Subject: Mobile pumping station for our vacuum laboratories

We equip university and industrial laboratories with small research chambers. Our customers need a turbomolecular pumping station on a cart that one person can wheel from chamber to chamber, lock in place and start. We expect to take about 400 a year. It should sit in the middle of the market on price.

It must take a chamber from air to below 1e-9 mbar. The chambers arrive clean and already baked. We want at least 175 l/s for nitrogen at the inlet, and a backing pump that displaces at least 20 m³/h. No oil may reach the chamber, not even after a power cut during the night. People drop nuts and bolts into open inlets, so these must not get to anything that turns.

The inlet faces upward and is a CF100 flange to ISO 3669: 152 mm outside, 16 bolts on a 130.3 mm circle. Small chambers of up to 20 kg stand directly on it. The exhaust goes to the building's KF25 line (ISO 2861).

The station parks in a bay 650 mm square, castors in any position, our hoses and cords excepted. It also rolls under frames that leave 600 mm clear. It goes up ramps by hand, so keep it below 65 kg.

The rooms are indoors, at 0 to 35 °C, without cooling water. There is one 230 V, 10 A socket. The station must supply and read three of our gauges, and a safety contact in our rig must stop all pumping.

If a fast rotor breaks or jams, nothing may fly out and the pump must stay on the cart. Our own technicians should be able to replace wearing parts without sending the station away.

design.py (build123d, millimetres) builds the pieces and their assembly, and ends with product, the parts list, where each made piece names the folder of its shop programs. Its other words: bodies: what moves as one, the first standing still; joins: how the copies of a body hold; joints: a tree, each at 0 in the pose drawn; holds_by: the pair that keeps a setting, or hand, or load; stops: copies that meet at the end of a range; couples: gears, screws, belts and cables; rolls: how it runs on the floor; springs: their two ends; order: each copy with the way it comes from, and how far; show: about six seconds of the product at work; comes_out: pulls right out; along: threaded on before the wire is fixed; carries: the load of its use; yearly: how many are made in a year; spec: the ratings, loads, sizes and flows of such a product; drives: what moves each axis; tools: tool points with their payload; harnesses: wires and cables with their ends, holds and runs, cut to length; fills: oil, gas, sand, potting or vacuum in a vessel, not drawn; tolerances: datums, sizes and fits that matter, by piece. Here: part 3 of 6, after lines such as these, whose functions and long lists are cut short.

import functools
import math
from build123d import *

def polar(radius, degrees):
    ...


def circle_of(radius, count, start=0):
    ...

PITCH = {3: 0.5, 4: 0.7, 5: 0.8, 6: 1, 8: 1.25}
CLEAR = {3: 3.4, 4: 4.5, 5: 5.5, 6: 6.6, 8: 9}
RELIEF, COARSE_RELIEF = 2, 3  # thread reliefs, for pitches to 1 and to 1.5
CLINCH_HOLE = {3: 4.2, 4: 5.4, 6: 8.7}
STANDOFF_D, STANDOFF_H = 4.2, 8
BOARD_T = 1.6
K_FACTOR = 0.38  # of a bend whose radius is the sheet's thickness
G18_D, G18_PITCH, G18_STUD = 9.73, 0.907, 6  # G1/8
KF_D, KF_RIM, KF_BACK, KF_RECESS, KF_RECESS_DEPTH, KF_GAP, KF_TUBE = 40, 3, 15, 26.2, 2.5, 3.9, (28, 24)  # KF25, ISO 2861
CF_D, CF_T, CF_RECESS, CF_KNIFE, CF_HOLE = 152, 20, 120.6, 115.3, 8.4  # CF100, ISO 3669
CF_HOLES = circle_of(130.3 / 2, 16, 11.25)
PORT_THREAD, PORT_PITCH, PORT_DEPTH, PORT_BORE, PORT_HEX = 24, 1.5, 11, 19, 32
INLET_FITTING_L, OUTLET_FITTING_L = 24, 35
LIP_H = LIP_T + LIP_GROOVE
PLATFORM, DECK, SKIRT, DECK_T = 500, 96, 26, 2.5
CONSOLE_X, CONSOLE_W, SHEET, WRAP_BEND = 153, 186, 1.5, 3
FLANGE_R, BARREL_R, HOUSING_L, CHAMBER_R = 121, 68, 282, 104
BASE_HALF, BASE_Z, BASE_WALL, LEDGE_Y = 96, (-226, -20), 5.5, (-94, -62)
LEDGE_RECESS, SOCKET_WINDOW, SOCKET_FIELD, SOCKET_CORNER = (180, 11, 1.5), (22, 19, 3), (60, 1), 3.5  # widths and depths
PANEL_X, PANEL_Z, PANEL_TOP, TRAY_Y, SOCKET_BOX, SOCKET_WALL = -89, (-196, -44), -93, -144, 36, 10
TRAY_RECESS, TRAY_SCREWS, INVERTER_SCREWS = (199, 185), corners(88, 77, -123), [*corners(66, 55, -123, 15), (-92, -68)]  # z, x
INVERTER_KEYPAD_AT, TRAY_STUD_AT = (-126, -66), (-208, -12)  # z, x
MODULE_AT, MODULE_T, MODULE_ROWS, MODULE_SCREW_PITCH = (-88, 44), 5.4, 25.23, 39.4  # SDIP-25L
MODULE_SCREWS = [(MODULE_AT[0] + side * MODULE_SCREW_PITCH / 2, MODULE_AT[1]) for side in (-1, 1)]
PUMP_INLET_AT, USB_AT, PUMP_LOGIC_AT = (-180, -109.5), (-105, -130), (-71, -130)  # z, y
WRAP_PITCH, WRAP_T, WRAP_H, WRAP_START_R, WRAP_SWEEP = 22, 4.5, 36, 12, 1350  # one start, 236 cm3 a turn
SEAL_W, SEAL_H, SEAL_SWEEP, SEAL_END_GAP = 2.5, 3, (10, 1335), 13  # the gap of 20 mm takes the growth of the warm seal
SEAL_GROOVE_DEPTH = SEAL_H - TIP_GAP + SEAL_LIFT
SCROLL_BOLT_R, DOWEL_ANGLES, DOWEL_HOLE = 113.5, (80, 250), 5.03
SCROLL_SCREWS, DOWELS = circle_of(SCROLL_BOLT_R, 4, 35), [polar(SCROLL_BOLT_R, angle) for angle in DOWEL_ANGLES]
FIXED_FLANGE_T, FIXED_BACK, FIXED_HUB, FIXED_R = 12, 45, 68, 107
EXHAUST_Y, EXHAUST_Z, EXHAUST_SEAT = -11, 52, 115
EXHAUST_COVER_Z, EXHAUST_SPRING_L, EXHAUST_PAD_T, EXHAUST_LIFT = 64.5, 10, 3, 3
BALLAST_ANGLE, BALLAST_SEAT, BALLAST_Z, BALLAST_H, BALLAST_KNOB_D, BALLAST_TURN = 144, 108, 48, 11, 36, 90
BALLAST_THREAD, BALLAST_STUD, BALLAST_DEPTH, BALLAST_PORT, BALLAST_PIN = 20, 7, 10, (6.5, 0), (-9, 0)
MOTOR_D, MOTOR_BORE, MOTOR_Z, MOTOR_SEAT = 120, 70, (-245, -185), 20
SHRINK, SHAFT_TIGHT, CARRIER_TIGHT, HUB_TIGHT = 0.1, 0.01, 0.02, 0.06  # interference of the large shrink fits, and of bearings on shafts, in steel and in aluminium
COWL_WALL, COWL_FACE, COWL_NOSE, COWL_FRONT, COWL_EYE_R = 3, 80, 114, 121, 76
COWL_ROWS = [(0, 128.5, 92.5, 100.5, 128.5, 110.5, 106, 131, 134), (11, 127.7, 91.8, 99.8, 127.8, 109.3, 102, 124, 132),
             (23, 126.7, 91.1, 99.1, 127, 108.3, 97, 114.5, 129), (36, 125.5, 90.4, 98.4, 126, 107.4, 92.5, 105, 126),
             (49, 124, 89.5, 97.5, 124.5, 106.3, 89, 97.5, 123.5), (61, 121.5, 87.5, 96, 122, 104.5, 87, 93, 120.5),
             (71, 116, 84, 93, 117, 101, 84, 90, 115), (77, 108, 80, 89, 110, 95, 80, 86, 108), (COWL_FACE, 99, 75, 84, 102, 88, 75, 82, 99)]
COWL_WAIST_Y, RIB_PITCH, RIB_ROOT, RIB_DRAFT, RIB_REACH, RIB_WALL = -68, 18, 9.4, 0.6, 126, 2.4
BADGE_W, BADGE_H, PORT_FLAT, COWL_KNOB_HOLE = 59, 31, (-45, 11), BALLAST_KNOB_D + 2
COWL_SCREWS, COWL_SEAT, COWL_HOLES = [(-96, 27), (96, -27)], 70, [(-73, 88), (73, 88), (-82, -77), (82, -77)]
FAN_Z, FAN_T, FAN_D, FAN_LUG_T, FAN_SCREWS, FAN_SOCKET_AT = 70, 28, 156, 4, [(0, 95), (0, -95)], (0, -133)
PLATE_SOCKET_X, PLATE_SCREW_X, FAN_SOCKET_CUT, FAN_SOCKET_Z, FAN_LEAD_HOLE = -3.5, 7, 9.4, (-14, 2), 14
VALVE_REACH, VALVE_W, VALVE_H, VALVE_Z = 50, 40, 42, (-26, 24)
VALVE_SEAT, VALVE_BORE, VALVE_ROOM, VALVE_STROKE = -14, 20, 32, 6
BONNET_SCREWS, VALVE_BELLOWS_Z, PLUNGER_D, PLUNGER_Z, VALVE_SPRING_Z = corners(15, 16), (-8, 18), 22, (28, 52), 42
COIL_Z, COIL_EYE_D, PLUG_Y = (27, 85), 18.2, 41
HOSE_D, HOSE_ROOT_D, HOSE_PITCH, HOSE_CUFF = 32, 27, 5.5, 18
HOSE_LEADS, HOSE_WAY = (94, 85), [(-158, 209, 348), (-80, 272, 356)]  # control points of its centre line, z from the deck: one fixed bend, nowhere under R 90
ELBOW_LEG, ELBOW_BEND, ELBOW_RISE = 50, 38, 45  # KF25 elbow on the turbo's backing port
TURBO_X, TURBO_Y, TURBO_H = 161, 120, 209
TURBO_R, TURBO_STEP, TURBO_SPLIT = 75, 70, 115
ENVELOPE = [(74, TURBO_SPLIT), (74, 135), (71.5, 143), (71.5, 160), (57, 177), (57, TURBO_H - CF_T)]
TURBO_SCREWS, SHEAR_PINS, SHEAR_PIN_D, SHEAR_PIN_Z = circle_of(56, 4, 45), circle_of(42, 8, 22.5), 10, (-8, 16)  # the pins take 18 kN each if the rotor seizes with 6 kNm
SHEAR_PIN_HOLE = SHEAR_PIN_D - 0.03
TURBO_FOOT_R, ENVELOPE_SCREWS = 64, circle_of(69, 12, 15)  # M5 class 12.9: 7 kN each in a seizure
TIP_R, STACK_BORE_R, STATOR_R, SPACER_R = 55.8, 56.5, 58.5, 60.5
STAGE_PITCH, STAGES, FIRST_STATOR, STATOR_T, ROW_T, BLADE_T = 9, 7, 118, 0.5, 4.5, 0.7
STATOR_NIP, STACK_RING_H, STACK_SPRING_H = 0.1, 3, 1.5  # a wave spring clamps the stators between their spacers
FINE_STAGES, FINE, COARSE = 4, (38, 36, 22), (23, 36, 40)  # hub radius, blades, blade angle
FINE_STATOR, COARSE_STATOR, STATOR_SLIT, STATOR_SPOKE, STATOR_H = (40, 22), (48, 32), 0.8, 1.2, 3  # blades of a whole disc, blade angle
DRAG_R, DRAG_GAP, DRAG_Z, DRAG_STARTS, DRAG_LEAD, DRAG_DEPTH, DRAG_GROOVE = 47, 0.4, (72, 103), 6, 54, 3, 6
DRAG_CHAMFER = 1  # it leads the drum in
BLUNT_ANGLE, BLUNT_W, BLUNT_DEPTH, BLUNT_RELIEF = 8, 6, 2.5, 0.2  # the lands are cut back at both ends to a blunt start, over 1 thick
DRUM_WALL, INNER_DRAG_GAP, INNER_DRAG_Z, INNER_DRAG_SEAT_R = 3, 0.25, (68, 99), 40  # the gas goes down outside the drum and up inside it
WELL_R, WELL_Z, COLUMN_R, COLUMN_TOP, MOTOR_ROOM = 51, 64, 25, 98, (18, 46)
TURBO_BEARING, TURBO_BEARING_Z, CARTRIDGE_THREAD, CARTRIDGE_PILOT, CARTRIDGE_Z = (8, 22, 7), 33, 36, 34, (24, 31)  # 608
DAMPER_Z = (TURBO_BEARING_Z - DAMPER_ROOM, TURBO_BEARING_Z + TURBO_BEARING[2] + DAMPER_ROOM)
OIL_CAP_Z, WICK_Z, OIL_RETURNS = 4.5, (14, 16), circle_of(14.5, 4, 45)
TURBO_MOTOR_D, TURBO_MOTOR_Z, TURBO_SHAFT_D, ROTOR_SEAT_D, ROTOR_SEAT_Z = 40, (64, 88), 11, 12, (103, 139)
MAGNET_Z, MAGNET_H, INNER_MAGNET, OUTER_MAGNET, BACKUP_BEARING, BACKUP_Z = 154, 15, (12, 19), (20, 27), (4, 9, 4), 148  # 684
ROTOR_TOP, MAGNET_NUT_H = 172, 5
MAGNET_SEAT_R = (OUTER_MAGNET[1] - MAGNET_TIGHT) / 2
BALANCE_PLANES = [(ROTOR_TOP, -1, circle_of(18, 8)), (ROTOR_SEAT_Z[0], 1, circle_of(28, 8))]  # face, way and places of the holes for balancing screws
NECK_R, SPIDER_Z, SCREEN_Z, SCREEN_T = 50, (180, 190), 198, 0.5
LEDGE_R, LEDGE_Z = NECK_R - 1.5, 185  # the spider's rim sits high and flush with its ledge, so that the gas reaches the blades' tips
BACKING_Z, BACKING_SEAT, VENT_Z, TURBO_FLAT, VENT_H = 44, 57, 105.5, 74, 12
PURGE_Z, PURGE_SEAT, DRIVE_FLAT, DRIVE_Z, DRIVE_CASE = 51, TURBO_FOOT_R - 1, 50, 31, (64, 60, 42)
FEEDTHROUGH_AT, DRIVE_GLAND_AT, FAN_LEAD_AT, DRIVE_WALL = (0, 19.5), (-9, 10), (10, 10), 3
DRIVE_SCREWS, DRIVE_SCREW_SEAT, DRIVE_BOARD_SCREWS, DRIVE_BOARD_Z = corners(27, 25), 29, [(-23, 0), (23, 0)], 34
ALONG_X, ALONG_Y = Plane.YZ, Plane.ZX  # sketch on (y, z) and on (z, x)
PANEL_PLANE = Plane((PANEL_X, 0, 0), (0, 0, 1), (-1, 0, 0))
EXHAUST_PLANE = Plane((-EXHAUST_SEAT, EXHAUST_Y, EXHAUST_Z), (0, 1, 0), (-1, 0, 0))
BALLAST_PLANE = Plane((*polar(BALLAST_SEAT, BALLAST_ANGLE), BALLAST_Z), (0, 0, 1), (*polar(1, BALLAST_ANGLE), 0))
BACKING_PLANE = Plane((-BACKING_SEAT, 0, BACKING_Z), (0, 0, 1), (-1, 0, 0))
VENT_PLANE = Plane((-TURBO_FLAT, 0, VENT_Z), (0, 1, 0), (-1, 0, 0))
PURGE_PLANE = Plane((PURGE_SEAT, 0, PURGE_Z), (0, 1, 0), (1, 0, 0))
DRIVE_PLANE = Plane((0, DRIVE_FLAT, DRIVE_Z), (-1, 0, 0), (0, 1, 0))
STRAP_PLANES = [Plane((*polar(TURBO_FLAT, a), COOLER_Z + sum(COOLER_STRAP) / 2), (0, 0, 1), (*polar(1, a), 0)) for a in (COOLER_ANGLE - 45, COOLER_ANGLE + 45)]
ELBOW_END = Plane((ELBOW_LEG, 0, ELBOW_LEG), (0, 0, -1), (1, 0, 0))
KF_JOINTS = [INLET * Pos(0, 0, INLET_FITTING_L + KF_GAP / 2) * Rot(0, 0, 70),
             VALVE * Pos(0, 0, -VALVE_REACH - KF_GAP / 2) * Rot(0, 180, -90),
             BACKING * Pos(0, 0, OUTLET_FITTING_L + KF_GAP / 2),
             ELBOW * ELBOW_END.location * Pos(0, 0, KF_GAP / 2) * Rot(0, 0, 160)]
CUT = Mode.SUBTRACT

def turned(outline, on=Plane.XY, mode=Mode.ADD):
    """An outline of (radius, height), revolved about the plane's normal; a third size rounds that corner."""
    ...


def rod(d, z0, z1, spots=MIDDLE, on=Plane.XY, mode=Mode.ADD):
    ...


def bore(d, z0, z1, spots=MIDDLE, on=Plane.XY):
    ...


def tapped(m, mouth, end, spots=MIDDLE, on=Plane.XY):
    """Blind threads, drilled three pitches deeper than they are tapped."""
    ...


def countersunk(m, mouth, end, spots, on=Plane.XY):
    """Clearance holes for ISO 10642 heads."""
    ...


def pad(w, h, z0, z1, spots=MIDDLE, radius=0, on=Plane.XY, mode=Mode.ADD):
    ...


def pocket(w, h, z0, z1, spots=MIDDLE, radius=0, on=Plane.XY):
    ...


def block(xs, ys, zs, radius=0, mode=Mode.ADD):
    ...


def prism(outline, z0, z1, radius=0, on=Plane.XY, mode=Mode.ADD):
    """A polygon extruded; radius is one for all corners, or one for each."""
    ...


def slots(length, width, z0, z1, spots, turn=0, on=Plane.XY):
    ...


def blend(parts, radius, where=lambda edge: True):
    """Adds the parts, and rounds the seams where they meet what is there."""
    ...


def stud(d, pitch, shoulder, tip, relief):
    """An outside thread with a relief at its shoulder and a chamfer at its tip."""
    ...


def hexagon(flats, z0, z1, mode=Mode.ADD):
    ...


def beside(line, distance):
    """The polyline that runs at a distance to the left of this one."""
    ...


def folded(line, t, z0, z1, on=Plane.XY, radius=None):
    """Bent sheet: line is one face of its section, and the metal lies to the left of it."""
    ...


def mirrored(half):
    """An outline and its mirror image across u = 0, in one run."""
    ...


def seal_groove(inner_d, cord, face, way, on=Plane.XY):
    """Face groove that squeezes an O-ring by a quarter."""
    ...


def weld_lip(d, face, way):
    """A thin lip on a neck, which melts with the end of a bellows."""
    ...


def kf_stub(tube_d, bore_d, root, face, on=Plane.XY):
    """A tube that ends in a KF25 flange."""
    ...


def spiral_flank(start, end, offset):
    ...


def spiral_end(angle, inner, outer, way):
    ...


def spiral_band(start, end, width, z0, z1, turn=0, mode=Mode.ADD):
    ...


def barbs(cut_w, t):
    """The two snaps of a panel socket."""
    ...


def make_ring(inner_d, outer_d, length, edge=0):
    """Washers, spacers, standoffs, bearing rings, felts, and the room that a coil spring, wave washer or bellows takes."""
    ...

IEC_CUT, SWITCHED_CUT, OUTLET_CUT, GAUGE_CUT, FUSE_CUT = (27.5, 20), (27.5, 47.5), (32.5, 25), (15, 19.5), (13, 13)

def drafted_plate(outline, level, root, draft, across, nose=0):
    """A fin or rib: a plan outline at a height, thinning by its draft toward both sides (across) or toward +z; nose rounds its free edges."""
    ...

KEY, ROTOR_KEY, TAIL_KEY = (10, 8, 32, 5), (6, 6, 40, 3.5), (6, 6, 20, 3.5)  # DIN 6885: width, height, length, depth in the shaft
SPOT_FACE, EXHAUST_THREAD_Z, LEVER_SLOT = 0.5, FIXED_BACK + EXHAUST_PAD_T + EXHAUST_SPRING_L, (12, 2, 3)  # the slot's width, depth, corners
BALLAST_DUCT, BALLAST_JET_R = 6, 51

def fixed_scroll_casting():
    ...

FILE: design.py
def make_fixed_scroll():
    half, end = WRAP_T / 2, WRAP_SWEEP + 35 - 180
    channel = Wire([*spiral_flank(0, end, half), spiral_end(end, half, WRAP_PITCH - half, 1), *spiral_flank(0, end + 360, -half)[::-1], spiral_end(0, -half, half, -1)])
    casting = fixed_scroll_casting()
    with BuildPart() as scroll:
        add(casting)
        extrude(Face(channel), WRAP_H, dir=(0, 0, 1), mode=CUT)
        spiral_band(*SEAL_SWEEP, SEAL_W, 0, SEAL_GROOVE_DEPTH, mode=CUT)
        bore(10, WRAP_H, FIXED_BACK)  # exhaust port, valve room, cover seat
        bore(PORT_THREAD - 1, FIXED_BACK, FIXED_HUB)
        bore(PORT_THREAD, EXHAUST_THREAD_Z - 1.5, FIXED_HUB)
        bore(33, EXHAUST_COVER_Z, FIXED_HUB)
        pocket(2 * (BALLAST_Z - FIXED_FLANGE_T - SPOT_FACE), 46, 0, 3, on=BALLAST_PLANE)  # the boss is faced down to the flange
        bore(PORT_THREAD, 0, -PORT_DEPTH - 0.5, on=EXHAUST_PLANE)
        bore(PORT_THREAD - PORT_PITCH, 0, -PORT_DEPTH - 5, on=EXHAUST_PLANE)
        bore(10, 0, 2 - EXHAUST_SEAT, [(2, 0)], EXHAUST_PLANE)
        bore(BALLAST_THREAD, 0, 1.6 - BALLAST_DEPTH, on=BALLAST_PLANE)
        bore(BALLAST_THREAD - 1, 0, -BALLAST_DEPTH, on=BALLAST_PLANE)
        bore(BALLAST_DUCT, 0, BALLAST_JET_R - 3 - BALLAST_SEAT, on=BALLAST_PLANE)
        bore(4, WRAP_H, BALLAST_Z, [polar(BALLAST_JET_R, BALLAST_ANGLE)])
        bore(CLEAR[6], 0, FIXED_FLANGE_T, SCROLL_SCREWS)
        bore(11, FIXED_FLANGE_T, FIXED_BACK, SCROLL_SCREWS)
        bore(DOWEL_HOLE, 0, FIXED_FLANGE_T + SPOT_FACE, DOWELS[:1])
        slots(DOWEL_HOLE + 1, DOWEL_HOLE, 0, FIXED_FLANGE_T + SPOT_FACE, DOWELS[1:], sum(DOWEL_ANGLES) / 2 - 90)  # it points at the first dowel
        tapped(5, COWL_SEAT, COWL_SEAT - 11, COWL_SCREWS)
        pocket(LEVER_SLOT[0], LEVER_SLOT[0], 0, LEVER_SLOT[1], circle_of(FLANGE_R + 1, 2), LEVER_SLOT[2])
    return scroll.part


def make_exhaust_pad():
    with BuildPart() as valve:
        rod(15, 0, EXHAUST_PAD_T)
        rod(6.8, EXHAUST_PAD_T, EXHAUST_PAD_T + 5)  # spring guide
        rod(3.9, EXHAUST_PAD_T, 16)
    return valve.part


def make_exhaust_spring():
    return make_ring(7, 8, EXHAUST_SPRING_L)


def make_exhaust_cover():
    tip, top = EXHAUST_THREAD_Z - EXHAUST_COVER_Z, FIXED_HUB - EXHAUST_COVER_Z
    with BuildPart() as cover:
        rod(32, 0, top)
        stud(PORT_THREAD, 1, 0, tip, RELIEF)
        seal_groove(PORT_THREAD, 2, 0, 1)
        bore(4, tip, FIXED_BACK + 16 + EXHAUST_LIFT - EXHAUST_COVER_Z)
        bore(3, top - 4, top, circle_of(8, 2, 90))  # for a pin spanner
    return cover.part


FITTING_NECK, HEX_CHAMFER, INLET_HEX_H, OUTLET_HEX_H = 26, [(PORT_HEX / 2 - 0.2, 0), (18.6, 1.5)], 9, 15
PORT_STUD, STRAINER_Z, STRAINER_T = 10, -PORT_DEPTH - 3, 0.5


def port_fitting(length, nut):
    with BuildPart() as fitting:
        turned([(0, 0), *HEX_CHAMFER, *((r, nut - z) for r, z in HEX_CHAMFER[::-1]), (0, nut)])
        hexagon(PORT_HEX, 0, nut, Mode.INTERSECT)
        stud(PORT_THREAD, PORT_PITCH, 0, -PORT_STUD, COARSE_RELIEF)
        bore(PORT_BORE, -PORT_STUD, nut)
        kf_stub(FITTING_NECK, PORT_BORE, nut, length)
        seal_groove(PORT_THREAD, 2, 0, 1)
    return fitting.part


def make_inlet_fitting():
    plain = port_fitting(INLET_FITTING_L, INLET_HEX_H)
    with BuildPart() as fitting:
        add(plain)
        rod(21.8, STRAINER_Z + STRAINER_T, -PORT_STUD)  # the nose holds the strainer
        bore(PORT_BORE, STRAINER_Z, 0)
    return fitting.part


@functools.cache
def make_outlet_fitting():
    return port_fitting(OUTLET_FITTING_L, OUTLET_HEX_H)


def perforation(radius, pitch):
    rows = range(-int(radius / pitch * 1.2) - 1, int(radius / pitch * 1.2) + 2)
    spots = [((i + j % 2 / 2) * pitch, j * pitch * math.sqrt(3) / 2) for i in rows for j in rows]
    return [spot for spot in spots if math.hypot(*spot) <= radius]


def make_inlet_strainer():
    with BuildPart() as strainer:
        rod(PORT_THREAD - 1.8, 0, STRAINER_T)
        bore(2, 0, STRAINER_T, perforation(8.5, 2.8))
    return strainer.part


BALL_SEAT, BALLAST_HEX, KNOB_T, KNOB_GRIP, KNOB_JOURNAL_TOP, KNOB_TRACK_DEPTH = 4, (27, 6), 7, 10, BALLAST_H + 3.05, 2.2
BALL_D, BALL_Z, STOP_PIN_D, STOP_PIN_HOLE = 4, BALL_SEAT - math.sqrt(3), 2.5, 2.48


def make_ballast_body():
    with BuildPart() as body:
        hexagon(BALLAST_HEX[0], 0, BALLAST_HEX[1])
        rod(29.5, 0, BALLAST_HEX[1], mode=Mode.INTERSECT)
        rod(26, BALLAST_HEX[1], BALLAST_H)
        stud(BALLAST_THREAD, 1, 0, -BALLAST_STUD, RELIEF)
        rod(5.95, BALLAST_H, KNOB_JOURNAL_TOP)
        seal_groove(BALLAST_THREAD, 1.5, 0, 1)
        tapped(3, KNOB_JOURNAL_TOP, BALLAST_H - 4)
        bore(5, -BALLAST_DEPTH, BALL_SEAT, [(BALLAST_PORT[0] - 1, 0)])  # check valve
        bore(2, BALL_SEAT, BALL_SEAT + 3, [(BALLAST_PORT[0] - 1, 0)])
        bore(2, BALL_SEAT + 2, BALLAST_H, [BALLAST_PORT])
        bore(5.5, BALLAST_H - 1.1, BALLAST_H, [BALLAST_PORT])
        bore(STOP_PIN_HOLE, BALLAST_H - 5, BALLAST_H, [BALLAST_PIN])
    return body.part


def make_ballast_spring():
    return make_ring(3.1, 3.7, BALLAST_DEPTH + BALL_Z - 1.3)


def make_ballast_knob():
    r = BALLAST_KNOB_D / 2
    with BuildPart() as knob:
        pad(KNOB_GRIP, 2 * r, KNOB_T - 1, KNOB_T + 7)
        turned([(0, 0), (r - 1.5, 0), (r - 1.5, KNOB_T + 3), (r - 6, KNOB_T + 7), (0, KNOB_T + 7)], mode=Mode.INTERSECT)
        turned([(0, 0), (r, 0), (r, KNOB_T - 1), (r - 1, KNOB_T), (0, KNOB_T)])
        bore(6, 0, 3)
        bore(7.5, 3, KNOB_T + 7)
        with BuildSketch():  # the stop pin's track and the air way
            SlotArc(Edge.make_circle(-BALLAST_PIN[0], start_angle=180 - BALLAST_TURN, end_angle=180), STOP_PIN_D + 0.05)
            with Locations((0, -BALLAST_PORT[0] - 9)):
                SlotCenterToCenter(18, 2, rotation=90)
        extrude(amount=KNOB_TRACK_DEPTH, mode=CUT)
    return knob.part

def make_motor_core(inner_d, outer_d, length, slots):
    with BuildPart() as core:
        rod(outer_d, 0, length)
        chamfer(core.edges().filter_by(GeomType.CIRCLE), 0.4)
        bore(inner_d, 0, length)
        bore((outer_d - inner_d) / 5, 0, length, circle_of(0.31 * inner_d + 0.19 * outer_d, slots))
    return core.part


def make_scroll_motor_rotor():
    width, height, _, depth = ROTOR_KEY
    with BuildPart() as rotor:
        rod(MOTOR_BORE - 0.8, *MOTOR_Z)
        bore(MOTOR_SEAT, *MOTOR_Z)
        block((-width / 2, width / 2), (0, MOTOR_SEAT / 2 + height - depth + 0.3), MOTOR_Z, mode=CUT)
        tapped(5, MOTOR_Z[0], MOTOR_Z[0] + 10, circle_of(22, 2))  # for a puller
    return rotor.part


def make_motor_winding(inner_d, outer_d, length, slots, head):
    mean, build = 0.31 * inner_d + 0.19 * outer_d, (outer_d - inner_d) / 5
    with BuildPart() as winding:
        with BuildSketch(Plane.XZ):
            with Locations((mean, -head / 2), (mean, length + head / 2)):
                RectangleRounded(1.6 * build, head, 0.25 * build)
        revolve()
        rod(build, 0, length, circle_of(mean, slots))
    return winding.part


def cowl_shell(inset):
    """The cowl's outer body, or with inset the room inside it."""
    with BuildPart() as shell:
        for z, *sizes in COWL_ROWS:
            crown, cheek_x, cheek_y, half, waist, chin_x, chin_y, keel = (size - inset * (1 if z < 70 else 0.8) for size in sizes)
            cheek_x += inset / 2  # an even wall in the cheek's corner
            step = (math.sqrt(crown ** 2 - (cheek_y + 1) ** 2), cheek_y + 1)
            with BuildSketch(Plane.XY.offset(z - inset * (z / COWL_FACE) ** 4 - (inset and not z) * 0.1)) as section:
                with BuildLine():
                    ThreePointArc(step, (0, crown), (-step[0], step[1]))
                    ThreePointArc((-chin_x, -chin_y), (0, -keel), (chin_x, -chin_y))
                    for s in (-1, 1):
                        Line((s * step[0], step[1]), (s * cheek_x, cheek_y))
                        ThreePointArc((s * cheek_x, cheek_y), (s * half, 5), (s * waist, COWL_WAIST_Y))
                        Line((s * waist, COWL_WAIST_Y), (s * chin_x, -chin_y))
                make_face()
                fillet(section.vertices().filter_by(lambda v: min(abs(v.Y - cheek_y), abs(v.Y + chin_y)) < 0.01), 7 - inset)
        loft()
        face, upright = COWL_FACE - inset, Plane.XY.rotated((0, 0, 90))
        if inset:
            turned([(0, face - 2), (94, face - 2), (94, face), (84.7, face, 8), (83, 100, 12), (COWL_EYE_R - 0.3, COWL_NOSE - inset), (0, COWL_NOSE - inset)], upright)
        else:
            turned([(0, face - 2), (94, face - 2), (94, face), (87.7, face, 5), (86, 101, 15), (COWL_EYE_R + 3.5, COWL_NOSE, 2), (COWL_EYE_R, COWL_NOSE, 1.5),
                    (COWL_EYE_R - 0.5, COWL_NOSE - 10, 3), (0, COWL_NOSE - 10)], upright)  # nose and air inlet
        for z, half, low in ((0, 31, -148), (11, 30.6, -147.6), (46, 29.4, -119)):  # chin over the fan's plug
            with BuildSketch(Plane.XY.offset(z - inset / 3)):
                with Locations((0, low + inset + 20)):
                    RectangleRounded(2 * (half - inset), 40, 4 - inset)
        loft(ruled=True)
    return shell.part


def cowl_rib(level, wall=0):
    """A bar of the grille, or with wall the slot that cores it from behind."""
    side, crossing = math.sqrt(RIB_REACH ** 2 - level ** 2 * 0.9), abs(level) < 3 * RIB_PITCH
    if crossing:
        plan, radii = [(side - 1, 3), (side, 64), (87 - abs(level) / 9, COWL_FRONT - 1), (0, COWL_FRONT + 1)], [0, 70, 18, 2000]
    else:
        plan, radii = [(side - 1, 3), (side - 3, 70), (86, 104), (0, 106)], [0, 50, 15, 2000]
    with BuildPart() as blank:
        prism([(z, x) for x, z in beside(mirrored(plan), 1.3 * wall)], 0, 1, [r and r - wall for r in radii + radii[-2::-1]], ALONG_Y)
    return drafted_plate(blank.faces().sort_by(Axis.Y)[0], level, RIB_ROOT - 2 * wall, RIB_DRAFT, False, 0.8 if wall else 3)


def port_flat(wall):
    """The cheek is let in round the exhaust port."""
    ends = ((-2, wall - 124.8, wall - 1), (110, wall - 115, wall + 1))
    loft([Face.make_rect(30, PORT_FLAT[1] - PORT_FLAT[0] + 2 * flare, Plane((x - 15, sum(PORT_FLAT) / 2, z))) for z, x, flare in ends], mode=CUT)


def cowl_badge(wall):
    """The boss in the middle of the grille."""
    with BuildSketch(Plane.XY.offset(COWL_NOSE - 3.5)) as outline:
        RectangleRounded(BADGE_W + 1 - 2 * wall, BADGE_H + 1 - 2 * wall, 13.5 - wall)
    extrude(outline.sketch, COWL_FRONT - COWL_NOSE + 6 - wall, taper=3)
    fillet(faces().sort_by(Axis.Z)[-1].edges(), 1)


COWL_BOSSES = [(COWL_SCREWS, COWL_SEAT, 9.4, CLEAR[5]), (FAN_SCREWS, FAN_Z + FAN_LUG_T, 8.2, CLEAR[4])]  # places, seat, room for the head, hole


@functools.cache
def cowl_skin():
    outside, ribs = cowl_shell(0), [cowl_rib(k * RIB_PITCH) for k in range(-3, 4)]
    with BuildPart() as skin:
        add(outside)
        fillet(skin.faces().filter_by(Plane.XY).filter_by_position(Axis.Z, COWL_FACE - 1, COWL_FACE + 1).sort_by(SortBy.AREA)[-1].outer_wire().edges(), 10)
        for rib in ribs[1:-1]:
            blend(rib, RIB_WALL / 2)
        for rib in (ribs[0], ribs[-1]):  # the outer bars run into the nose
            blend(rib, RIB_WALL / 2, lambda edge: abs(edge.center().X) > 58)
        port_flat(0)
        cowl_badge(0)
        with BuildPart(mode=CUT):
            for spots, seat, head, hole in COWL_BOSSES:
                for spot in spots:
                    turned([(0, -1), (hole / 2, -1), (hole / 2, 2.5), (head / 2, 2.5), (head / 2 + 0.5, 45), (0, 45)], Plane((*spot, seat)))
            with Locations(*[(x, y, 75) for x, y in COWL_HOLES]):
                Cone(3.8, 4.2, 24)
            with BuildSketch(Plane.XY.offset(60)):  # vents under the nose
                with PolarLocations(111, 3, 254, 48):
                    SlotOverall(22, 8, rotation=90)
            extrude(amount=25, taper=-1)
    return skin.part


@functools.cache
def cowl_room():
    inside, slots = cowl_shell(COWL_WALL), [cowl_rib(k * RIB_PITCH, RIB_WALL) for k in range(-3, 4)]
    with BuildPart() as room:
        add([inside, *slots])
        port_flat(COWL_WALL)
        cowl_badge(RIB_WALL)
        with BuildPart(mode=CUT):
            for spots, seat, head, _ in COWL_BOSSES:
                for spot in spots:
                    turned([(0, 0), (head / 2 + 1.8, 0), (head / 2 + 2.1, 10), (0, 10)], Plane((*spot, seat)))
    return room.part


def cowl_exhaust(mode=CUT):
    turned([(0, -16), (KF_D / 2 + 1.2, -16), (KF_D / 2 + 2.5, 60), (0, 60)], EXHAUST_PLANE, mode)


def make_cowl():
    skin, room = cowl_skin(), cowl_room()
    with BuildPart() as cowl:
        add(skin)
        add(room, mode=CUT)
        cowl_exhaust()
        bore(COWL_KNOB_HOLE, -16, 40, on=BALLAST_PLANE)
    return cowl.part


def make_socket_plate():  # it lies in the housing's window
    with BuildPart() as plate:
        pad(SOCKET_WINDOW[0] - 0.6, SOCKET_WINDOW[1] - 0.6, -SHEET, 0, radius=SOCKET_CORNER)
        pocket(FAN_SOCKET_CUT, FAN_SOCKET_CUT, -SHEET, 0, [(PLATE_SOCKET_X, 0)], 0.5)
        bore(CLEAR[3], -SHEET, 0, [(PLATE_SCREW_X, 0)])
    return plate.part


def make_fan_socket():
    back, mouth = FAN_SOCKET_Z
    with BuildPart() as socket:
        pad(FAN_SOCKET_CUT + 1.6, FAN_SOCKET_CUT + 1.6, 0, mouth, radius=1)
        pad(FAN_SOCKET_CUT - 0.4, FAN_SOCKET_CUT - 0.4, back, 0, radius=1)
        barbs(FAN_SOCKET_CUT, SHEET)
        pocket(7.1, 7.1, mouth - 6.5, mouth)  # Micro-Fit 2x2
    return socket.part


INVERTER_Y = TRAY_Y - SHEET + STANDOFF_H
SOCKET_H = 2 * (USB_AT[1] - INVERTER_Y - BOARD_T)
PUMP_LOGIC_PITCH = 33.3  # D-sub 15
USB_LEGS = [(USB_AT[0] + side * 6.02, PANEL_X + 8.25) for side in (-1, 1)]  # USB B


def panel_windows(z0, z1, on):
    pocket(13, 13, z0, z1, [USB_AT], 0.5, on)
    pocket(PUMP_LOGIC_PITCH + 7, 13, z0, z1, [PUMP_LOGIC_AT], 1, on)


def make_drive_tray():
    low = TRAY_Y - SHEET
    with BuildPart() as tray:
        folded([(PANEL_X, PANEL_TOP + 4), (PANEL_X, low), (88, low)], SHEET, PANEL_Z[0] - 4, PANEL_Z[1] - 2)
        pad(BASE_Z[1] - BASE_Z[0] - 2 * BASE_WALL - 2, 88 - PANEL_X - 2 * SHEET, low, TRAY_Y, [(sum(BASE_Z) / 2, (88 + PANEL_X) / 2 + SHEET)], 3, ALONG_Y)
        bore(CLEAR[4], low, TRAY_Y, TRAY_SCREWS, ALONG_Y)
        bore(STANDOFF_D, low, TRAY_Y, INVERTER_SCREWS, ALONG_Y)
        bore(CLINCH_HOLE[3], low, TRAY_Y, MODULE_SCREWS, ALONG_Y)
        bore(4, low, TRAY_Y, [TRAY_STUD_AT], ALONG_Y)
        pocket(*IEC_CUT[::-1], -SHEET, 0, [PUMP_INLET_AT], 1, PANEL_PLANE)
        panel_windows(-SHEET, 0, PANEL_PLANE)
        pocket(18, 3, -SHEET, 0, [(INVERTER_KEYPAD_AT[0], USB_AT[1])], 1, PANEL_PLANE)  # the keypad's tail
    return tray.part


def make_pump_keypad():
    with BuildPart() as keypad:
        block((-167, -47), (-142, -94), (0, 0.8), 2)
        block((-195, -160), (-142, -127), (0, 0.8), 2)
        rod(14, 0.8, 1.8, [(-142, -104), (-142, -126)])  # start, stop
        rod(11, 0.8, 1.5, [(z, -103) for z in (-126, -111, -96, -81)])
        rod(4, 0.8, 1.3, [(z, -114.5) for z in (-157, -142, -126, -111, -96, -81, -66, -53)])  # lamps
        panel_windows(0, 0.8, Plane.XY)
    return keypad.part


def module_row(side, steps):
    return [(MODULE_AT[0] - CONTROL_STEPS[-1] / 2 + step, MODULE_AT[1] + side * MODULE_ROWS / 2) for step in steps]


# SDIP-25L: the leads' places from pin 1; and for each row their width, their hole and their places on the board
CONTROL_STEPS = (0, 2.35, 5.95, 8.3, 10.65, 14.25, 16.6, 20.2, 22.55, 24.9, 28.5, 30.85, 34.45, 36.8, 39.15, 41.5)
POWER_STEPS = (0.25, 4.95, 9.65, 14.35, 20.85, 27.35, 32.05, 36.75, 41.45)
MODULE_LEADS = [(0.6, 1.1, module_row(-1, CONTROL_STEPS)), (1, 1.5, module_row(1, POWER_STEPS))]


def make_power_module():  # it lies under the board, and the tray cools it
    board = INVERTER_Y - TRAY_Y
    with BuildPart() as module:
        pad(44.4, 22, 0, MODULE_T, [MODULE_AT], 1)
        slots(9.5, 3.5, 0, MODULE_T, [(x + math.copysign(3, x - MODULE_AT[0]), y) for x, y in MODULE_SCREWS])
        for wide, hole, spots in MODULE_LEADS:
            pad(hole + 0.4, 2.5, 3, 3.5, [(x, y - math.copysign(1, y - MODULE_AT[1])) for x, y in spots])
            pad(hole + 0.4, 0.5, 3, board, spots)
            pad(wide, 0.5, board, board + BOARD_T + 1.5, spots)
    return module.part


def make_inverter_board():
    with BuildPart() as board:
        block((-196, -49), (PANEL_X + SHEET + 0.5, 82), (0, BOARD_T), 2)
        bore(3.2, 0, BOARD_T, INVERTER_SCREWS)
        bore(8, 0, BOARD_T, MODULE_SCREWS)
        bore(2.3, 0, BOARD_T, USB_LEGS)
        for _, hole, spots in MODULE_LEADS:
            bore(hole, 0, BOARD_T, spots)
    return board.part


# ---- Foreline
VALVE_NECKS, COIL_THREAD, COIL_THREAD_Z = (28, 25), 16, (COIL_Z[1], COIL_Z[1] + 10)
VALVE_BELLOWS_D, VALVE_SPRING_D, VALVE_SPRING_WIRE, VALVE_SPRING_L, SPRING_POCKET_D = (9, 19), 8.2, 1.3, 44, 8.5
POPPET_SEAL, POPPET_CORD, POPPET_SQUEEZE = 22, 1.5, 0.2  # a ring of 60 Shore A, which the spring alone squeezes to the metal stop
DOVETAIL_MOUTH, DOVETAIL_FLANK, DOVETAIL_DEPTH = 0.9 * POPPET_CORD, 30, (1 - POPPET_SQUEEZE) * POPPET_CORD  # it keeps the ring when the valve opens
STEM_D, STEM_BUSH_D, STEM_BUSH_TIGHT = 6, 8, 0.03
POLE_Z, POLE_LAND, POLE_CONE_L, POLE_CONE_ANGLE, POLE_CONE_GAP = PLUNGER_Z[1] + VALVE_STROKE, 2.5, 4, 20, 0.3  # the cone pulls the plunger in, the flat land stops and holds it
CORE_TUBE_WALL, CORE_WELD_CHAMFER, CORE_HEAD_Z = 0.8, 0.3, (POLE_Z + 3, COIL_Z[1] - COARSE_RELIEF)  # the core's head stands on the tube and fills the coil's bore
CORE_TUBE_D = PLUNGER_D + 2 * CORE_TUBE_WALL


def make_valve_body():
    down, back = Plane((0, 0, 0), (1, 0, 0), (0, -1, 0)), Plane((0, 0, 0), (1, 0, 0), (0, 0, -1))
    with BuildPart() as body:
        pad(VALVE_W, VALVE_H, *VALVE_Z, radius=2)
        kf_stub(VALVE_NECKS[0], VALVE_BORE, -VALVE_Z[0], VALVE_REACH, back)
        kf_stub(VALVE_NECKS[1], VALVE_BORE, VALVE_H / 2, VALVE_REACH, down)
        bore(VALVE_ROOM, VALVE_SEAT, VALVE_Z[1])
        for port in (down, back):
            bore(VALVE_BORE, 0, VALVE_REACH, on=port)
        tapped(3, VALVE_Z[1], VALVE_Z[1] - 8, BONNET_SCREWS)
    return body.part


def make_valve_bonnet():
    with BuildPart() as bonnet:
        pad(VALVE_W, VALVE_H, VALVE_Z[1], COIL_Z[0], radius=2)
        rod(VALVE_ROOM - 0.1, VALVE_BELLOWS_Z[1] + LIP_H, VALVE_Z[1])
        weld_lip(VALVE_BELLOWS_D[1], VALVE_BELLOWS_Z[1], 1)
        rod(CORE_TUBE_D, COIL_Z[0], CORE_HEAD_Z[0])
        chamfer(bonnet.edges().sort_by(Axis.Z)[-1], CORE_WELD_CHAMFER)
        seal_groove(VALVE_ROOM - 0.1, 1.5, VALVE_Z[1], 1)
        bore(PLUNGER_D, *COIL_Z)
        bore(STEM_BUSH_D, VALVE_BELLOWS_Z[1], COIL_Z[0])
        countersunk(3, COIL_Z[0], VALVE_Z[1], BONNET_SCREWS)
    return bonnet.part


def make_stem_bush():
    with BuildPart() as bush:
        rod(STEM_BUSH_D + STEM_BUSH_TIGHT, VALVE_BELLOWS_Z[1], COIL_Z[0])
        chamfer(bush.edges().sort_by(Axis.Z)[-1], 0.3)  # lead-in
        bore(STEM_D, VALVE_BELLOWS_Z[1], COIL_Z[0])
    return bush.part


def make_poppet():
    mean, mouth, floor = (POPPET_SEAL + POPPET_CORD) / 2, DOVETAIL_MOUTH / 2, VALVE_SEAT + DOVETAIL_DEPTH
    foot = mouth + DOVETAIL_DEPTH * math.tan(math.radians(DOVETAIL_FLANK))
    with BuildPart() as poppet:
        rod(29, VALVE_SEAT, VALVE_BELLOWS_Z[0] - LIP_H)
        weld_lip(VALVE_BELLOWS_D[1], VALVE_BELLOWS_Z[0], -1)
        rod(STEM_D - 0.08, VALVE_BELLOWS_Z[0], PLUNGER_Z[0])
        stud(4, PITCH[4], PLUNGER_Z[0], PLUNGER_Z[0] + 8, RELIEF)
        turned([(mean - mouth, VALVE_SEAT), (mean + mouth, VALVE_SEAT), (mean + foot, floor, 0.5), (mean - foot, floor, 0.5)], mode=CUT)
        bore(1, VALVE_SEAT, floor - 0.3, [(mean + foot, 0)])  # vents the groove
    return poppet.part


def pole_cone(face, gap=0, mode=Mode.ADD):
    """The plunger's nose, or its recess in the core."""
    foot, high = PLUNGER_D / 2 - POLE_LAND - gap, POLE_CONE_L - gap
    turned([(0, face), (foot, face), (foot - high * math.tan(math.radians(POLE_CONE_ANGLE)), face + high), (0, face + high)], mode=mode)


def make_plunger():
    with BuildPart() as plunger:
        rod(PLUNGER_D - 0.2, *PLUNGER_Z)
        chamfer(plunger.edges().filter_by(GeomType.CIRCLE), 0.5)
        pole_cone(PLUNGER_Z[1], POLE_CONE_GAP)
        tapped(4, PLUNGER_Z[0], PLUNGER_Z[0] + 9)
        bore(SPRING_POCKET_D, VALVE_SPRING_Z, POLE_Z)
    return plunger.part


def make_valve_bellows():
    return make_ring(*VALVE_BELLOWS_D, VALVE_BELLOWS_Z[1] - VALVE_BELLOWS_Z[0])


def make_valve_spring():
    return make_ring(VALVE_SPRING_D - 2 * VALVE_SPRING_WIRE, VALVE_SPRING_D, VALVE_SPRING_L)


def make_valve_core():
    with BuildPart() as core:
        rod(CORE_TUBE_D, *CORE_HEAD_Z)
        chamfer(core.edges().sort_by(Axis.Z)[0], CORE_WELD_CHAMFER)
        rod(PLUNGER_D - 0.05, POLE_Z, CORE_HEAD_Z[0])
        stud(COIL_THREAD, 1.5, CORE_HEAD_Z[1], COIL_THREAD_Z[1], COARSE_RELIEF)
        pole_cone(POLE_Z, mode=CUT)
        bore(SPRING_POCKET_D, VALVE_SPRING_Z, VALVE_SPRING_Z + VALVE_SPRING_L)
    return core.part


def make_valve_coil():
    with BuildPart() as coil:
        block((-VALVE_W / 2, VALVE_W / 2), (-26, 23), COIL_Z)
        fillet(coil.edges(), 3)
        bore(COIL_EYE_D, *COIL_Z)
        bore(CORE_TUBE_D + 0.2, COIL_Z[0], CORE_HEAD_Z[1] + 0.5)
        pocket(22, 9, -VALVE_W / 2, 0.4 - VALVE_W / 2, [(2, COIL_Z[0] + 11)], 1, ALONG_X)  # rating plate
    return coil.part


def make_plug_gasket():
    with BuildPart() as gasket:
        pad(31, 31, 23, 26, [(COIL_Z[1] - 16, 0)], 3, ALONG_Y)
    return gasket.part


def make_valve_plug():
    with BuildPart() as plug:
        block((-14, 14), (26, 59), (42, COIL_Z[1] - 1))
        fillet(plug.edges().filter_by(lambda e: e.center().Y > 27), 2.5)
        turned([(0, 42), (11, 42), (11, 30), (8, 21), (0, 21)], Plane((0, PLUG_Y, 0)))  # gland
        pocket(22, 14, COIL_Z[1] - 1.5, COIL_Z[1], [(0, PLUG_Y - 1)], 1)  # lamp window
        bore(7, 57.5, 59, [(COIL_Z[1] - 16, 0)], ALONG_Y)
        rod(5.5, 57.5, 59, [(COIL_Z[1] - 16, 0)], ALONG_Y)  # centre screw
    return plug.part


def make_hose():
    ends = [Plane(Pos(-KF_JOINTS[1].position) * joint * Pos(0, 0, KF_GAP / 2 + HOSE_CUFF)) for joint in KF_JOINTS[1::2]]
    leads = [end.origin + end.z_dir * lead for end, lead in zip(ends, HOSE_LEADS)]
    path = Edge.make_bezier(ends[0].origin, leads[0], *(Vector(x, y, DECK + z) - KF_JOINTS[1].position for x, y, z in HOSE_WAY), leads[1], ends[1].origin)
    count = 2 * round(path.length / HOSE_PITCH)
    frames, across = [], ends[0].x_dir
    for k in range(count + 1):
        along = path % (k / count)
        across = (across - along * across.dot(along)).normalized()
        frames.append(Plane(path @ (k / count), across, along))
    skin = lambda wall: Solid.make_loft([Wire.make_circle((HOSE_D if k % 2 else HOSE_ROOT_D) / 2 - wall, frame) for k, frame in enumerate(frames)], ruled=True)
    with BuildPart() as hose:
        walls = [face for wall in (0, 0.5) for face in skin(wall).faces() if face.geom_type != GeomType.PLANE]
        rims = [Face(Wire.make_circle(HOSE_ROOT_D / 2, frame), [Wire.make_circle(HOSE_ROOT_D / 2 - 0.5, frame)]) for frame in (frames[0], frames[-1])]
        add(Solid(Shell(walls + rims)).fix())
        for end in ends:
            kf_stub(*KF_TUBE, 0, HOSE_CUFF, Plane(end.origin, end.x_dir, -end.z_dir))
    return hose.part


def make_elbow():
    straight = ELBOW_LEG - ELBOW_BEND
    with BuildPart() as elbow:
        with BuildSketch(Plane.XY.offset(straight)):
            Circle(KF_TUBE[0] / 2)
            Circle(KF_TUBE[1] / 2, mode=CUT)
        revolve(axis=Axis((ELBOW_BEND, 0, straight), (0, 1, 0)), revolution_arc=90)
        for end in (-Plane.XY, ELBOW_END):
            kf_stub(*KF_TUBE, -straight, 0, end)
    return elbow.part


# ---- Turbo pump
STATOR_Z = [FIRST_STATOR + k * STAGE_PITCH for k in range(STAGES - 1)]
ROW_Z = [FIRST_STATOR + (STATOR_H - STAGE_PITCH) / 2 + k * STAGE_PITCH for k in range(STAGES)]
BODY_SEAL, BACKING_DUCT, STATOR_SEAT_R, STACK_TOP = 124, 14, STATOR_R + 0.2, STATOR_Z[-1] + STACK_RING_H + STACK_SPRING_H
FEEDTHROUGH_D, FEEDTHROUGH_RECESS, FEEDTHROUGH_T, FEEDTHROUGH_SCREWS = 9, (13, 1.1), 3, circle_of(10, 2)


def make_turbo_body():
    bearing_top, (room_r, room_z), thread_end, seat = DAMPER_Z[1], MOTOR_ROOM, CARTRIDGE_Z[1], TURBO_MOTOR_D / 2 - 0.04
    outside = [(TURBO_FOOT_R - 1, 0), (TURBO_FOOT_R, 1), (TURBO_FOOT_R, TURBO_STEP), (TURBO_R - 1, TURBO_STEP), (TURBO_R, TURBO_STEP + 1), (TURBO_R, TURBO_SPLIT),
               (SPACER_R - 0.03, TURBO_SPLIT), (SPACER_R - 0.03, FIRST_STATOR)]
    upper = [(STACK_BORE_R + 0.2, FIRST_STATOR), (STACK_BORE_R + 0.2, DRAG_Z[1] + 0.7), (STACK_BORE_R, DRAG_Z[1]), (STACK_BORE_R, DRAG_Z[0]), (WELL_R, DRAG_Z[0]),
             (WELL_R, INNER_DRAG_Z[0]), (INNER_DRAG_SEAT_R, INNER_DRAG_Z[0]), (INNER_DRAG_SEAT_R, WELL_Z),
             (COLUMN_R, WELL_Z), (COLUMN_R, COLUMN_TOP), (seat + 0.5, COLUMN_TOP), (seat, COLUMN_TOP - 1.5), (seat, TURBO_MOTOR_Z[0]), (room_r, TURBO_MOTOR_Z[0]), (room_r, room_z)]
    lower = [(9, room_z), (9, bearing_top), (CARTRIDGE_PILOT / 2, bearing_top), (CARTRIDGE_PILOT / 2, thread_end + 3), (CARTRIDGE_THREAD / 2 + 0.25, thread_end + 3),
             (CARTRIDGE_THREAD / 2 + 0.25, thread_end), (CARTRIDGE_THREAD / 2, thread_end), (CARTRIDGE_THREAD / 2, OIL_CAP_Z), (23.5, OIL_CAP_Z), (23.5, 0)]
    with BuildPart() as body:
        turned(outside + upper + lower)
        seal_groove(BODY_SEAL, 2, TURBO_SPLIT, -1)
        block((-TURBO_R, -BACKING_SEAT), (-30, 30), (0, WELL_Z), mode=CUT)  # flats for port, drive, vent and cooler
        block((-44, 44), (DRIVE_FLAT, TURBO_R), (0, WELL_Z), mode=CUT)
        block((-TURBO_R, -TURBO_FLAT), (-20, 20), (TURBO_STEP, TURBO_SPLIT), mode=CUT)
        block((-20, 20), (-TURBO_R, -TURBO_FLAT), (TURBO_STEP, TURBO_SPLIT), mode=CUT)
        bore(PORT_THREAD, 0, -PORT_DEPTH - 0.5, on=BACKING_PLANE)
        bore(PORT_THREAD - PORT_PITCH, 0, -30, on=BACKING_PLANE)
        bore(BACKING_DUCT, BACKING_Z, WELL_Z, [(-(COLUMN_R + INNER_DRAG_SEAT_R) / 2, 0)])
        for plane, through in ((VENT_PLANE, 20), (PURGE_PLANE, PURGE_SEAT - room_r + 2)):  # G1/8
            bore(G18_D, 0, -7.5, on=plane)
            bore(8.8, 0, -10.5, on=plane)
            bore(4, 0, -through, on=plane)
        bore(16, 0, 2, on=PURGE_PLANE)
        bore(FEEDTHROUGH_RECESS[0], 0, -FEEDTHROUGH_RECESS[1], [FEEDTHROUGH_AT], DRIVE_PLANE)
        bore(FEEDTHROUGH_D, 0, -35, [FEEDTHROUGH_AT], DRIVE_PLANE)
        tapped(3, 0, -8, FEEDTHROUGH_SCREWS, Plane(DRIVE_PLANE.location * Pos(*FEEDTHROUGH_AT)))
        bore(4, bearing_top, room_z, OIL_RETURNS)
        tapped(3, 0, -8, DRIVE_SCREWS, DRIVE_PLANE)
        for plane in STRAP_PLANES:
            tapped(4, 0, -9.5, on=plane)
        tapped(8, 0, 14, TURBO_SCREWS)
        bore(SHEAR_PIN_HOLE, 0, SHEAR_PIN_Z[1] + 1, SHEAR_PINS)
        bore(CLEAR[5], TURBO_STEP, TURBO_SPLIT, ENVELOPE_SCREWS)
    return body.part


KNIFE_TIP, SCREEN_WIRE = TURBO_H - 0.65, 1.6
KNIFE_EDGE = [(CF_RECESS / 2, TURBO_H), (CF_RECESS / 2, KNIFE_TIP - (CF_RECESS - CF_KNIFE) / 2 * math.tan(math.radians(20))), (CF_KNIFE / 2, KNIFE_TIP), (CF_KNIFE / 2 - 0.2, TURBO_H - 1.2)]  # CF100


def make_envelope():
    top, last, wide, ring = TURBO_H, STATOR_Z[-1], NECK_R + 1, SCREEN_Z + SCREEN_T
    with BuildPart() as envelope:
        turned([*ENVELOPE, (CF_D / 2 - 1, top - CF_T), (CF_D / 2, top - CF_T + 1), (CF_D / 2, top - 1), (CF_D / 2 - 1, top), *KNIFE_EDGE,
                (wide, KNIFE_EDGE[-1][1]), (wide, SCREEN_Z), (NECK_R, SCREEN_Z), (NECK_R, LEDGE_Z),
                (LEDGE_R, LEDGE_Z), (LEDGE_R, LEDGE_Z - 1.5), (STACK_BORE_R, last + STAGE_PITCH), (STACK_BORE_R, STACK_TOP),
                (SPACER_R, STACK_TOP), (SPACER_R, TURBO_SPLIT + 1), (SPACER_R + 0.5, TURBO_SPLIT)])
        fillet(envelope.edges().filter_by(GeomType.CIRCLE).filter_by(lambda edge: abs(edge.arc_center.Z - KNIFE_EDGE[1][1]) < 0.01), 0.5)
        bore(2 * wide + SCREEN_WIRE, ring, ring + SCREEN_WIRE)
        bore(CF_HOLE, top - CF_T, top, CF_HOLES)
        tapped(5, TURBO_SPLIT, TURBO_SPLIT + 11, ENVELOPE_SCREWS)
    return envelope.part


def blade(root_r, tip_r, height, angle):
    """A flat blade along +x, centred on z = 0; with a positive angle its upper edge leads."""
    cos, sin = polar(1, abs(angle))
    with BuildPart() as vane:
        with BuildSketch(ALONG_X.offset(root_r - 1.5)):
            Rectangle((height - 0.1 - BLADE_T * cos) / sin, BLADE_T, rotation=angle)
        extrude(amount=tip_r - root_r + 2.5)
        rod(2 * tip_r, -height, height, mode=Mode.INTERSECT)
    return vane.part

def make_turbo_rotor():
    web, shoulder = ROW_Z[0] + ROW_T / 2 - STAGE_PITCH, ROW_Z[FINE_STAGES - 1] + ROW_T / 2
    blades = []
    for k, z in enumerate(ROW_Z):
        hub_r, count, angle = FINE if k < FINE_STAGES else COARSE
        one = blade(hub_r, TIP_R, ROW_T, angle)
        blades += [Pos(0, 0, z) * Rot(0, 0, 360 * (n + 0.5) / count) * one for n in range(count)]
    with BuildPart() as rotor:
        turned([(ROTOR_SEAT_D / 2, ROTOR_SEAT_Z[0] + 0.5), (ROTOR_SEAT_D / 2 + 0.5, ROTOR_SEAT_Z[0]), (DRAG_R - DRUM_WALL - 2, ROTOR_SEAT_Z[0]), (DRAG_R - DRUM_WALL, ROTOR_SEAT_Z[0] - 2), (DRAG_R - DRUM_WALL, DRAG_Z[0]),
                (DRAG_R, DRAG_Z[0]), (DRAG_R, web), (FINE[0], web), (FINE[0], shoulder), (COARSE[0], shoulder), (COARSE[0], ROTOR_TOP), (MAGNET_SEAT_R, ROTOR_TOP), (MAGNET_SEAT_R, MAGNET_Z),
                (OUTER_MAGNET[0] / 2 + 1, MAGNET_Z), (OUTER_MAGNET[0] / 2 + 1, ROTOR_SEAT_Z[1]), (ROTOR_SEAT_D / 2, ROTOR_SEAT_Z[1])])
        for z, way, spots in BALANCE_PLANES:
            tapped(3, z, z + 5 * way, spots)
        add(blades)
    return rotor.part


def stator_half(hub_r, blades, angle):
    """Half a disc of sheet: each blade is bent up from a spoke between the rims, against the rotor's slant."""
    root, tip, half, pitch = hub_r + 3.5, STACK_BORE_R - 1.5, STATOR_SPOKE / 2, math.tau / blades
    next_spoke = lambda x, clear: (x, (half + clear) / math.cos(pitch) - x * math.tan(pitch))
    bend = Axis((0, -half, 2 * STATOR_T), (-1, 0, 0))
    allowance = math.radians(angle) * (1 + K_FACTOR) * STATOR_T
    with BuildPart() as vane:
        with BuildSketch(Plane.XZ.offset(half)):
            with Locations((root, 0)):
                Rectangle(tip - root, STATOR_T, align=Align.MIN)
        revolve(axis=bend, revolution_arc=angle)
        edge = [(x, y + allowance) for x, y in (next_spoke(x, STATOR_SLIT) for x in (root, tip))]
        prism([*edge, (tip, -half), (root, -half)], 0, STATOR_T, on=Plane(Pos(bend.position) * Rot(-angle, 0, 0) * Pos(-bend.position)))
    spokes = (0, blades // 2 - 1, 540 / blades, 180 - 360 / blades)
    with BuildPart() as stator:
        with BuildSketch():
            Circle(STATOR_R)
            Circle(hub_r + 1, mode=CUT)
            with Locations((0, 0.1)):
                Rectangle(3 * STATOR_R, 2 * STATOR_R, align=(Align.CENTER, Align.MAX), mode=CUT)
            with PolarLocations(*spokes):
                Polygon(next_spoke(root - STATOR_SLIT, 0), next_spoke(tip + STATOR_SLIT, 0), (tip + STATOR_SLIT, -half), (root - STATOR_SLIT, -half), align=None, mode=CUT)
        extrude(amount=STATOR_T)
        with PolarLocations(*spokes):
            add(vane.part)
    return stator.part


@functools.cache
def make_fine_stator_half():
    return stator_half(FINE[0], *FINE_STATOR)


@functools.cache
def make_coarse_stator_half():
    return stator_half(COARSE[0], *COARSE_STATOR)


def stack_ring(height):
    with BuildPart() as ring:
        turned([(STATOR_SEAT_R, STATOR_NIP), (SPACER_R - 0.03, STATOR_NIP), (SPACER_R - 0.03, height), (STACK_BORE_R, height), (STACK_BORE_R, STATOR_T), (STATOR_SEAT_R, STATOR_T)])
    return ring.part


@functools.cache
def make_stator_spacer():
    return stack_ring(STAGE_PITCH)


def make_stack_ring():
    return stack_ring(STACK_RING_H)


def drag_groove(radii, height, hand):
    """One pumping groove between two radii; hand is 1 for a right-hand helix and -1 for a left-hand one."""
    with BuildSketch(Plane.XY.offset(-1)) as section:
        with BuildLine():
            arcs = [CenterArc((0, 0), radius, -hand * 360 / DRAG_LEAD, -hand * 360 * DRAG_GROOVE / DRAG_LEAD) for radius in radii]
            for end in (0, 1):
                Line(arcs[0] @ end, arcs[1] @ end)
        make_face()
    return Solid.extrude_linear_with_rotation(section.sketch.face(), (0, 0, -1), (0, 0, height + 2), hand * 360 * (height + 2) / DRAG_LEAD)


def blunt_start(root, z, hand):
    """The middle line of the cut that blunts a land in the end face at that height; right-hand lands stand outside their root, left-hand ones inside."""
    tip, way = (z - DRAG_GROOVE, -hand) if z else (0, hand)
    with BuildLine(Plane.XY.offset(z), mode=Mode.PRIVATE) as middle:
        CenterArc((0, 0), root + hand * (BLUNT_W / 2 - BLUNT_RELIEF), hand * 360 * tip / DRAG_LEAD, way * BLUNT_ANGLE)
    return middle.edge()


def blunt_lands(root, height, hand):
    """The cuts at both ends of one land."""
    with BuildPart() as cuts:
        for z, depth in ((0, BLUNT_DEPTH), (height, -BLUNT_DEPTH)):
            with BuildSketch(Plane.XY.offset(z)):
                SlotArc(Pos(Z=-z) * blunt_start(root, z, hand), BLUNT_W)
            extrude(amount=depth)
    return cuts.part


def make_drag_stator():
    height, land, outside = DRAG_Z[1] - DRAG_Z[0], DRAG_R + DRAG_GAP, STACK_BORE_R + SHRINK / 2
    groove, ends = drag_groove((land - 1, land + DRAG_DEPTH), height, -1), blunt_lands(land + DRAG_DEPTH, height, -1)
    with BuildPart() as stator:
        turned([(land, DRAG_CHAMFER), (land + DRAG_CHAMFER, 0), (outside - 0.5, 0), (outside, 1.5), (outside, height), (land + DRAG_CHAMFER, height), (land, height - DRAG_CHAMFER)])
        with PolarLocations(0, DRAG_STARTS):
            add(groove, mode=CUT)
            add(ends, mode=CUT)
    return stator.part


INNER_DRAG_R = DRAG_R - DRUM_WALL - INNER_DRAG_GAP


def make_inner_drag_stator():
    height, foot, spigot, inside = INNER_DRAG_Z[1] - INNER_DRAG_Z[0], WELL_Z + 0.2 - INNER_DRAG_Z[0], INNER_DRAG_SEAT_R + SHRINK / 2, INNER_DRAG_SEAT_R - 3
    groove, ends = drag_groove((INNER_DRAG_R - DRAG_DEPTH, INNER_DRAG_R + 1), height, 1), blunt_lands(INNER_DRAG_R - DRAG_DEPTH, height, 1)
    with BuildPart() as stator:
        turned([(inside, foot), (spigot - 0.3, foot), (spigot, foot + 0.6), (spigot, 0), (INNER_DRAG_R, 0), (INNER_DRAG_R, height), (inside, height)])
        with PolarLocations(0, DRAG_STARTS):
            add(groove, mode=CUT)
            add(ends, mode=CUT)
    return stator.part
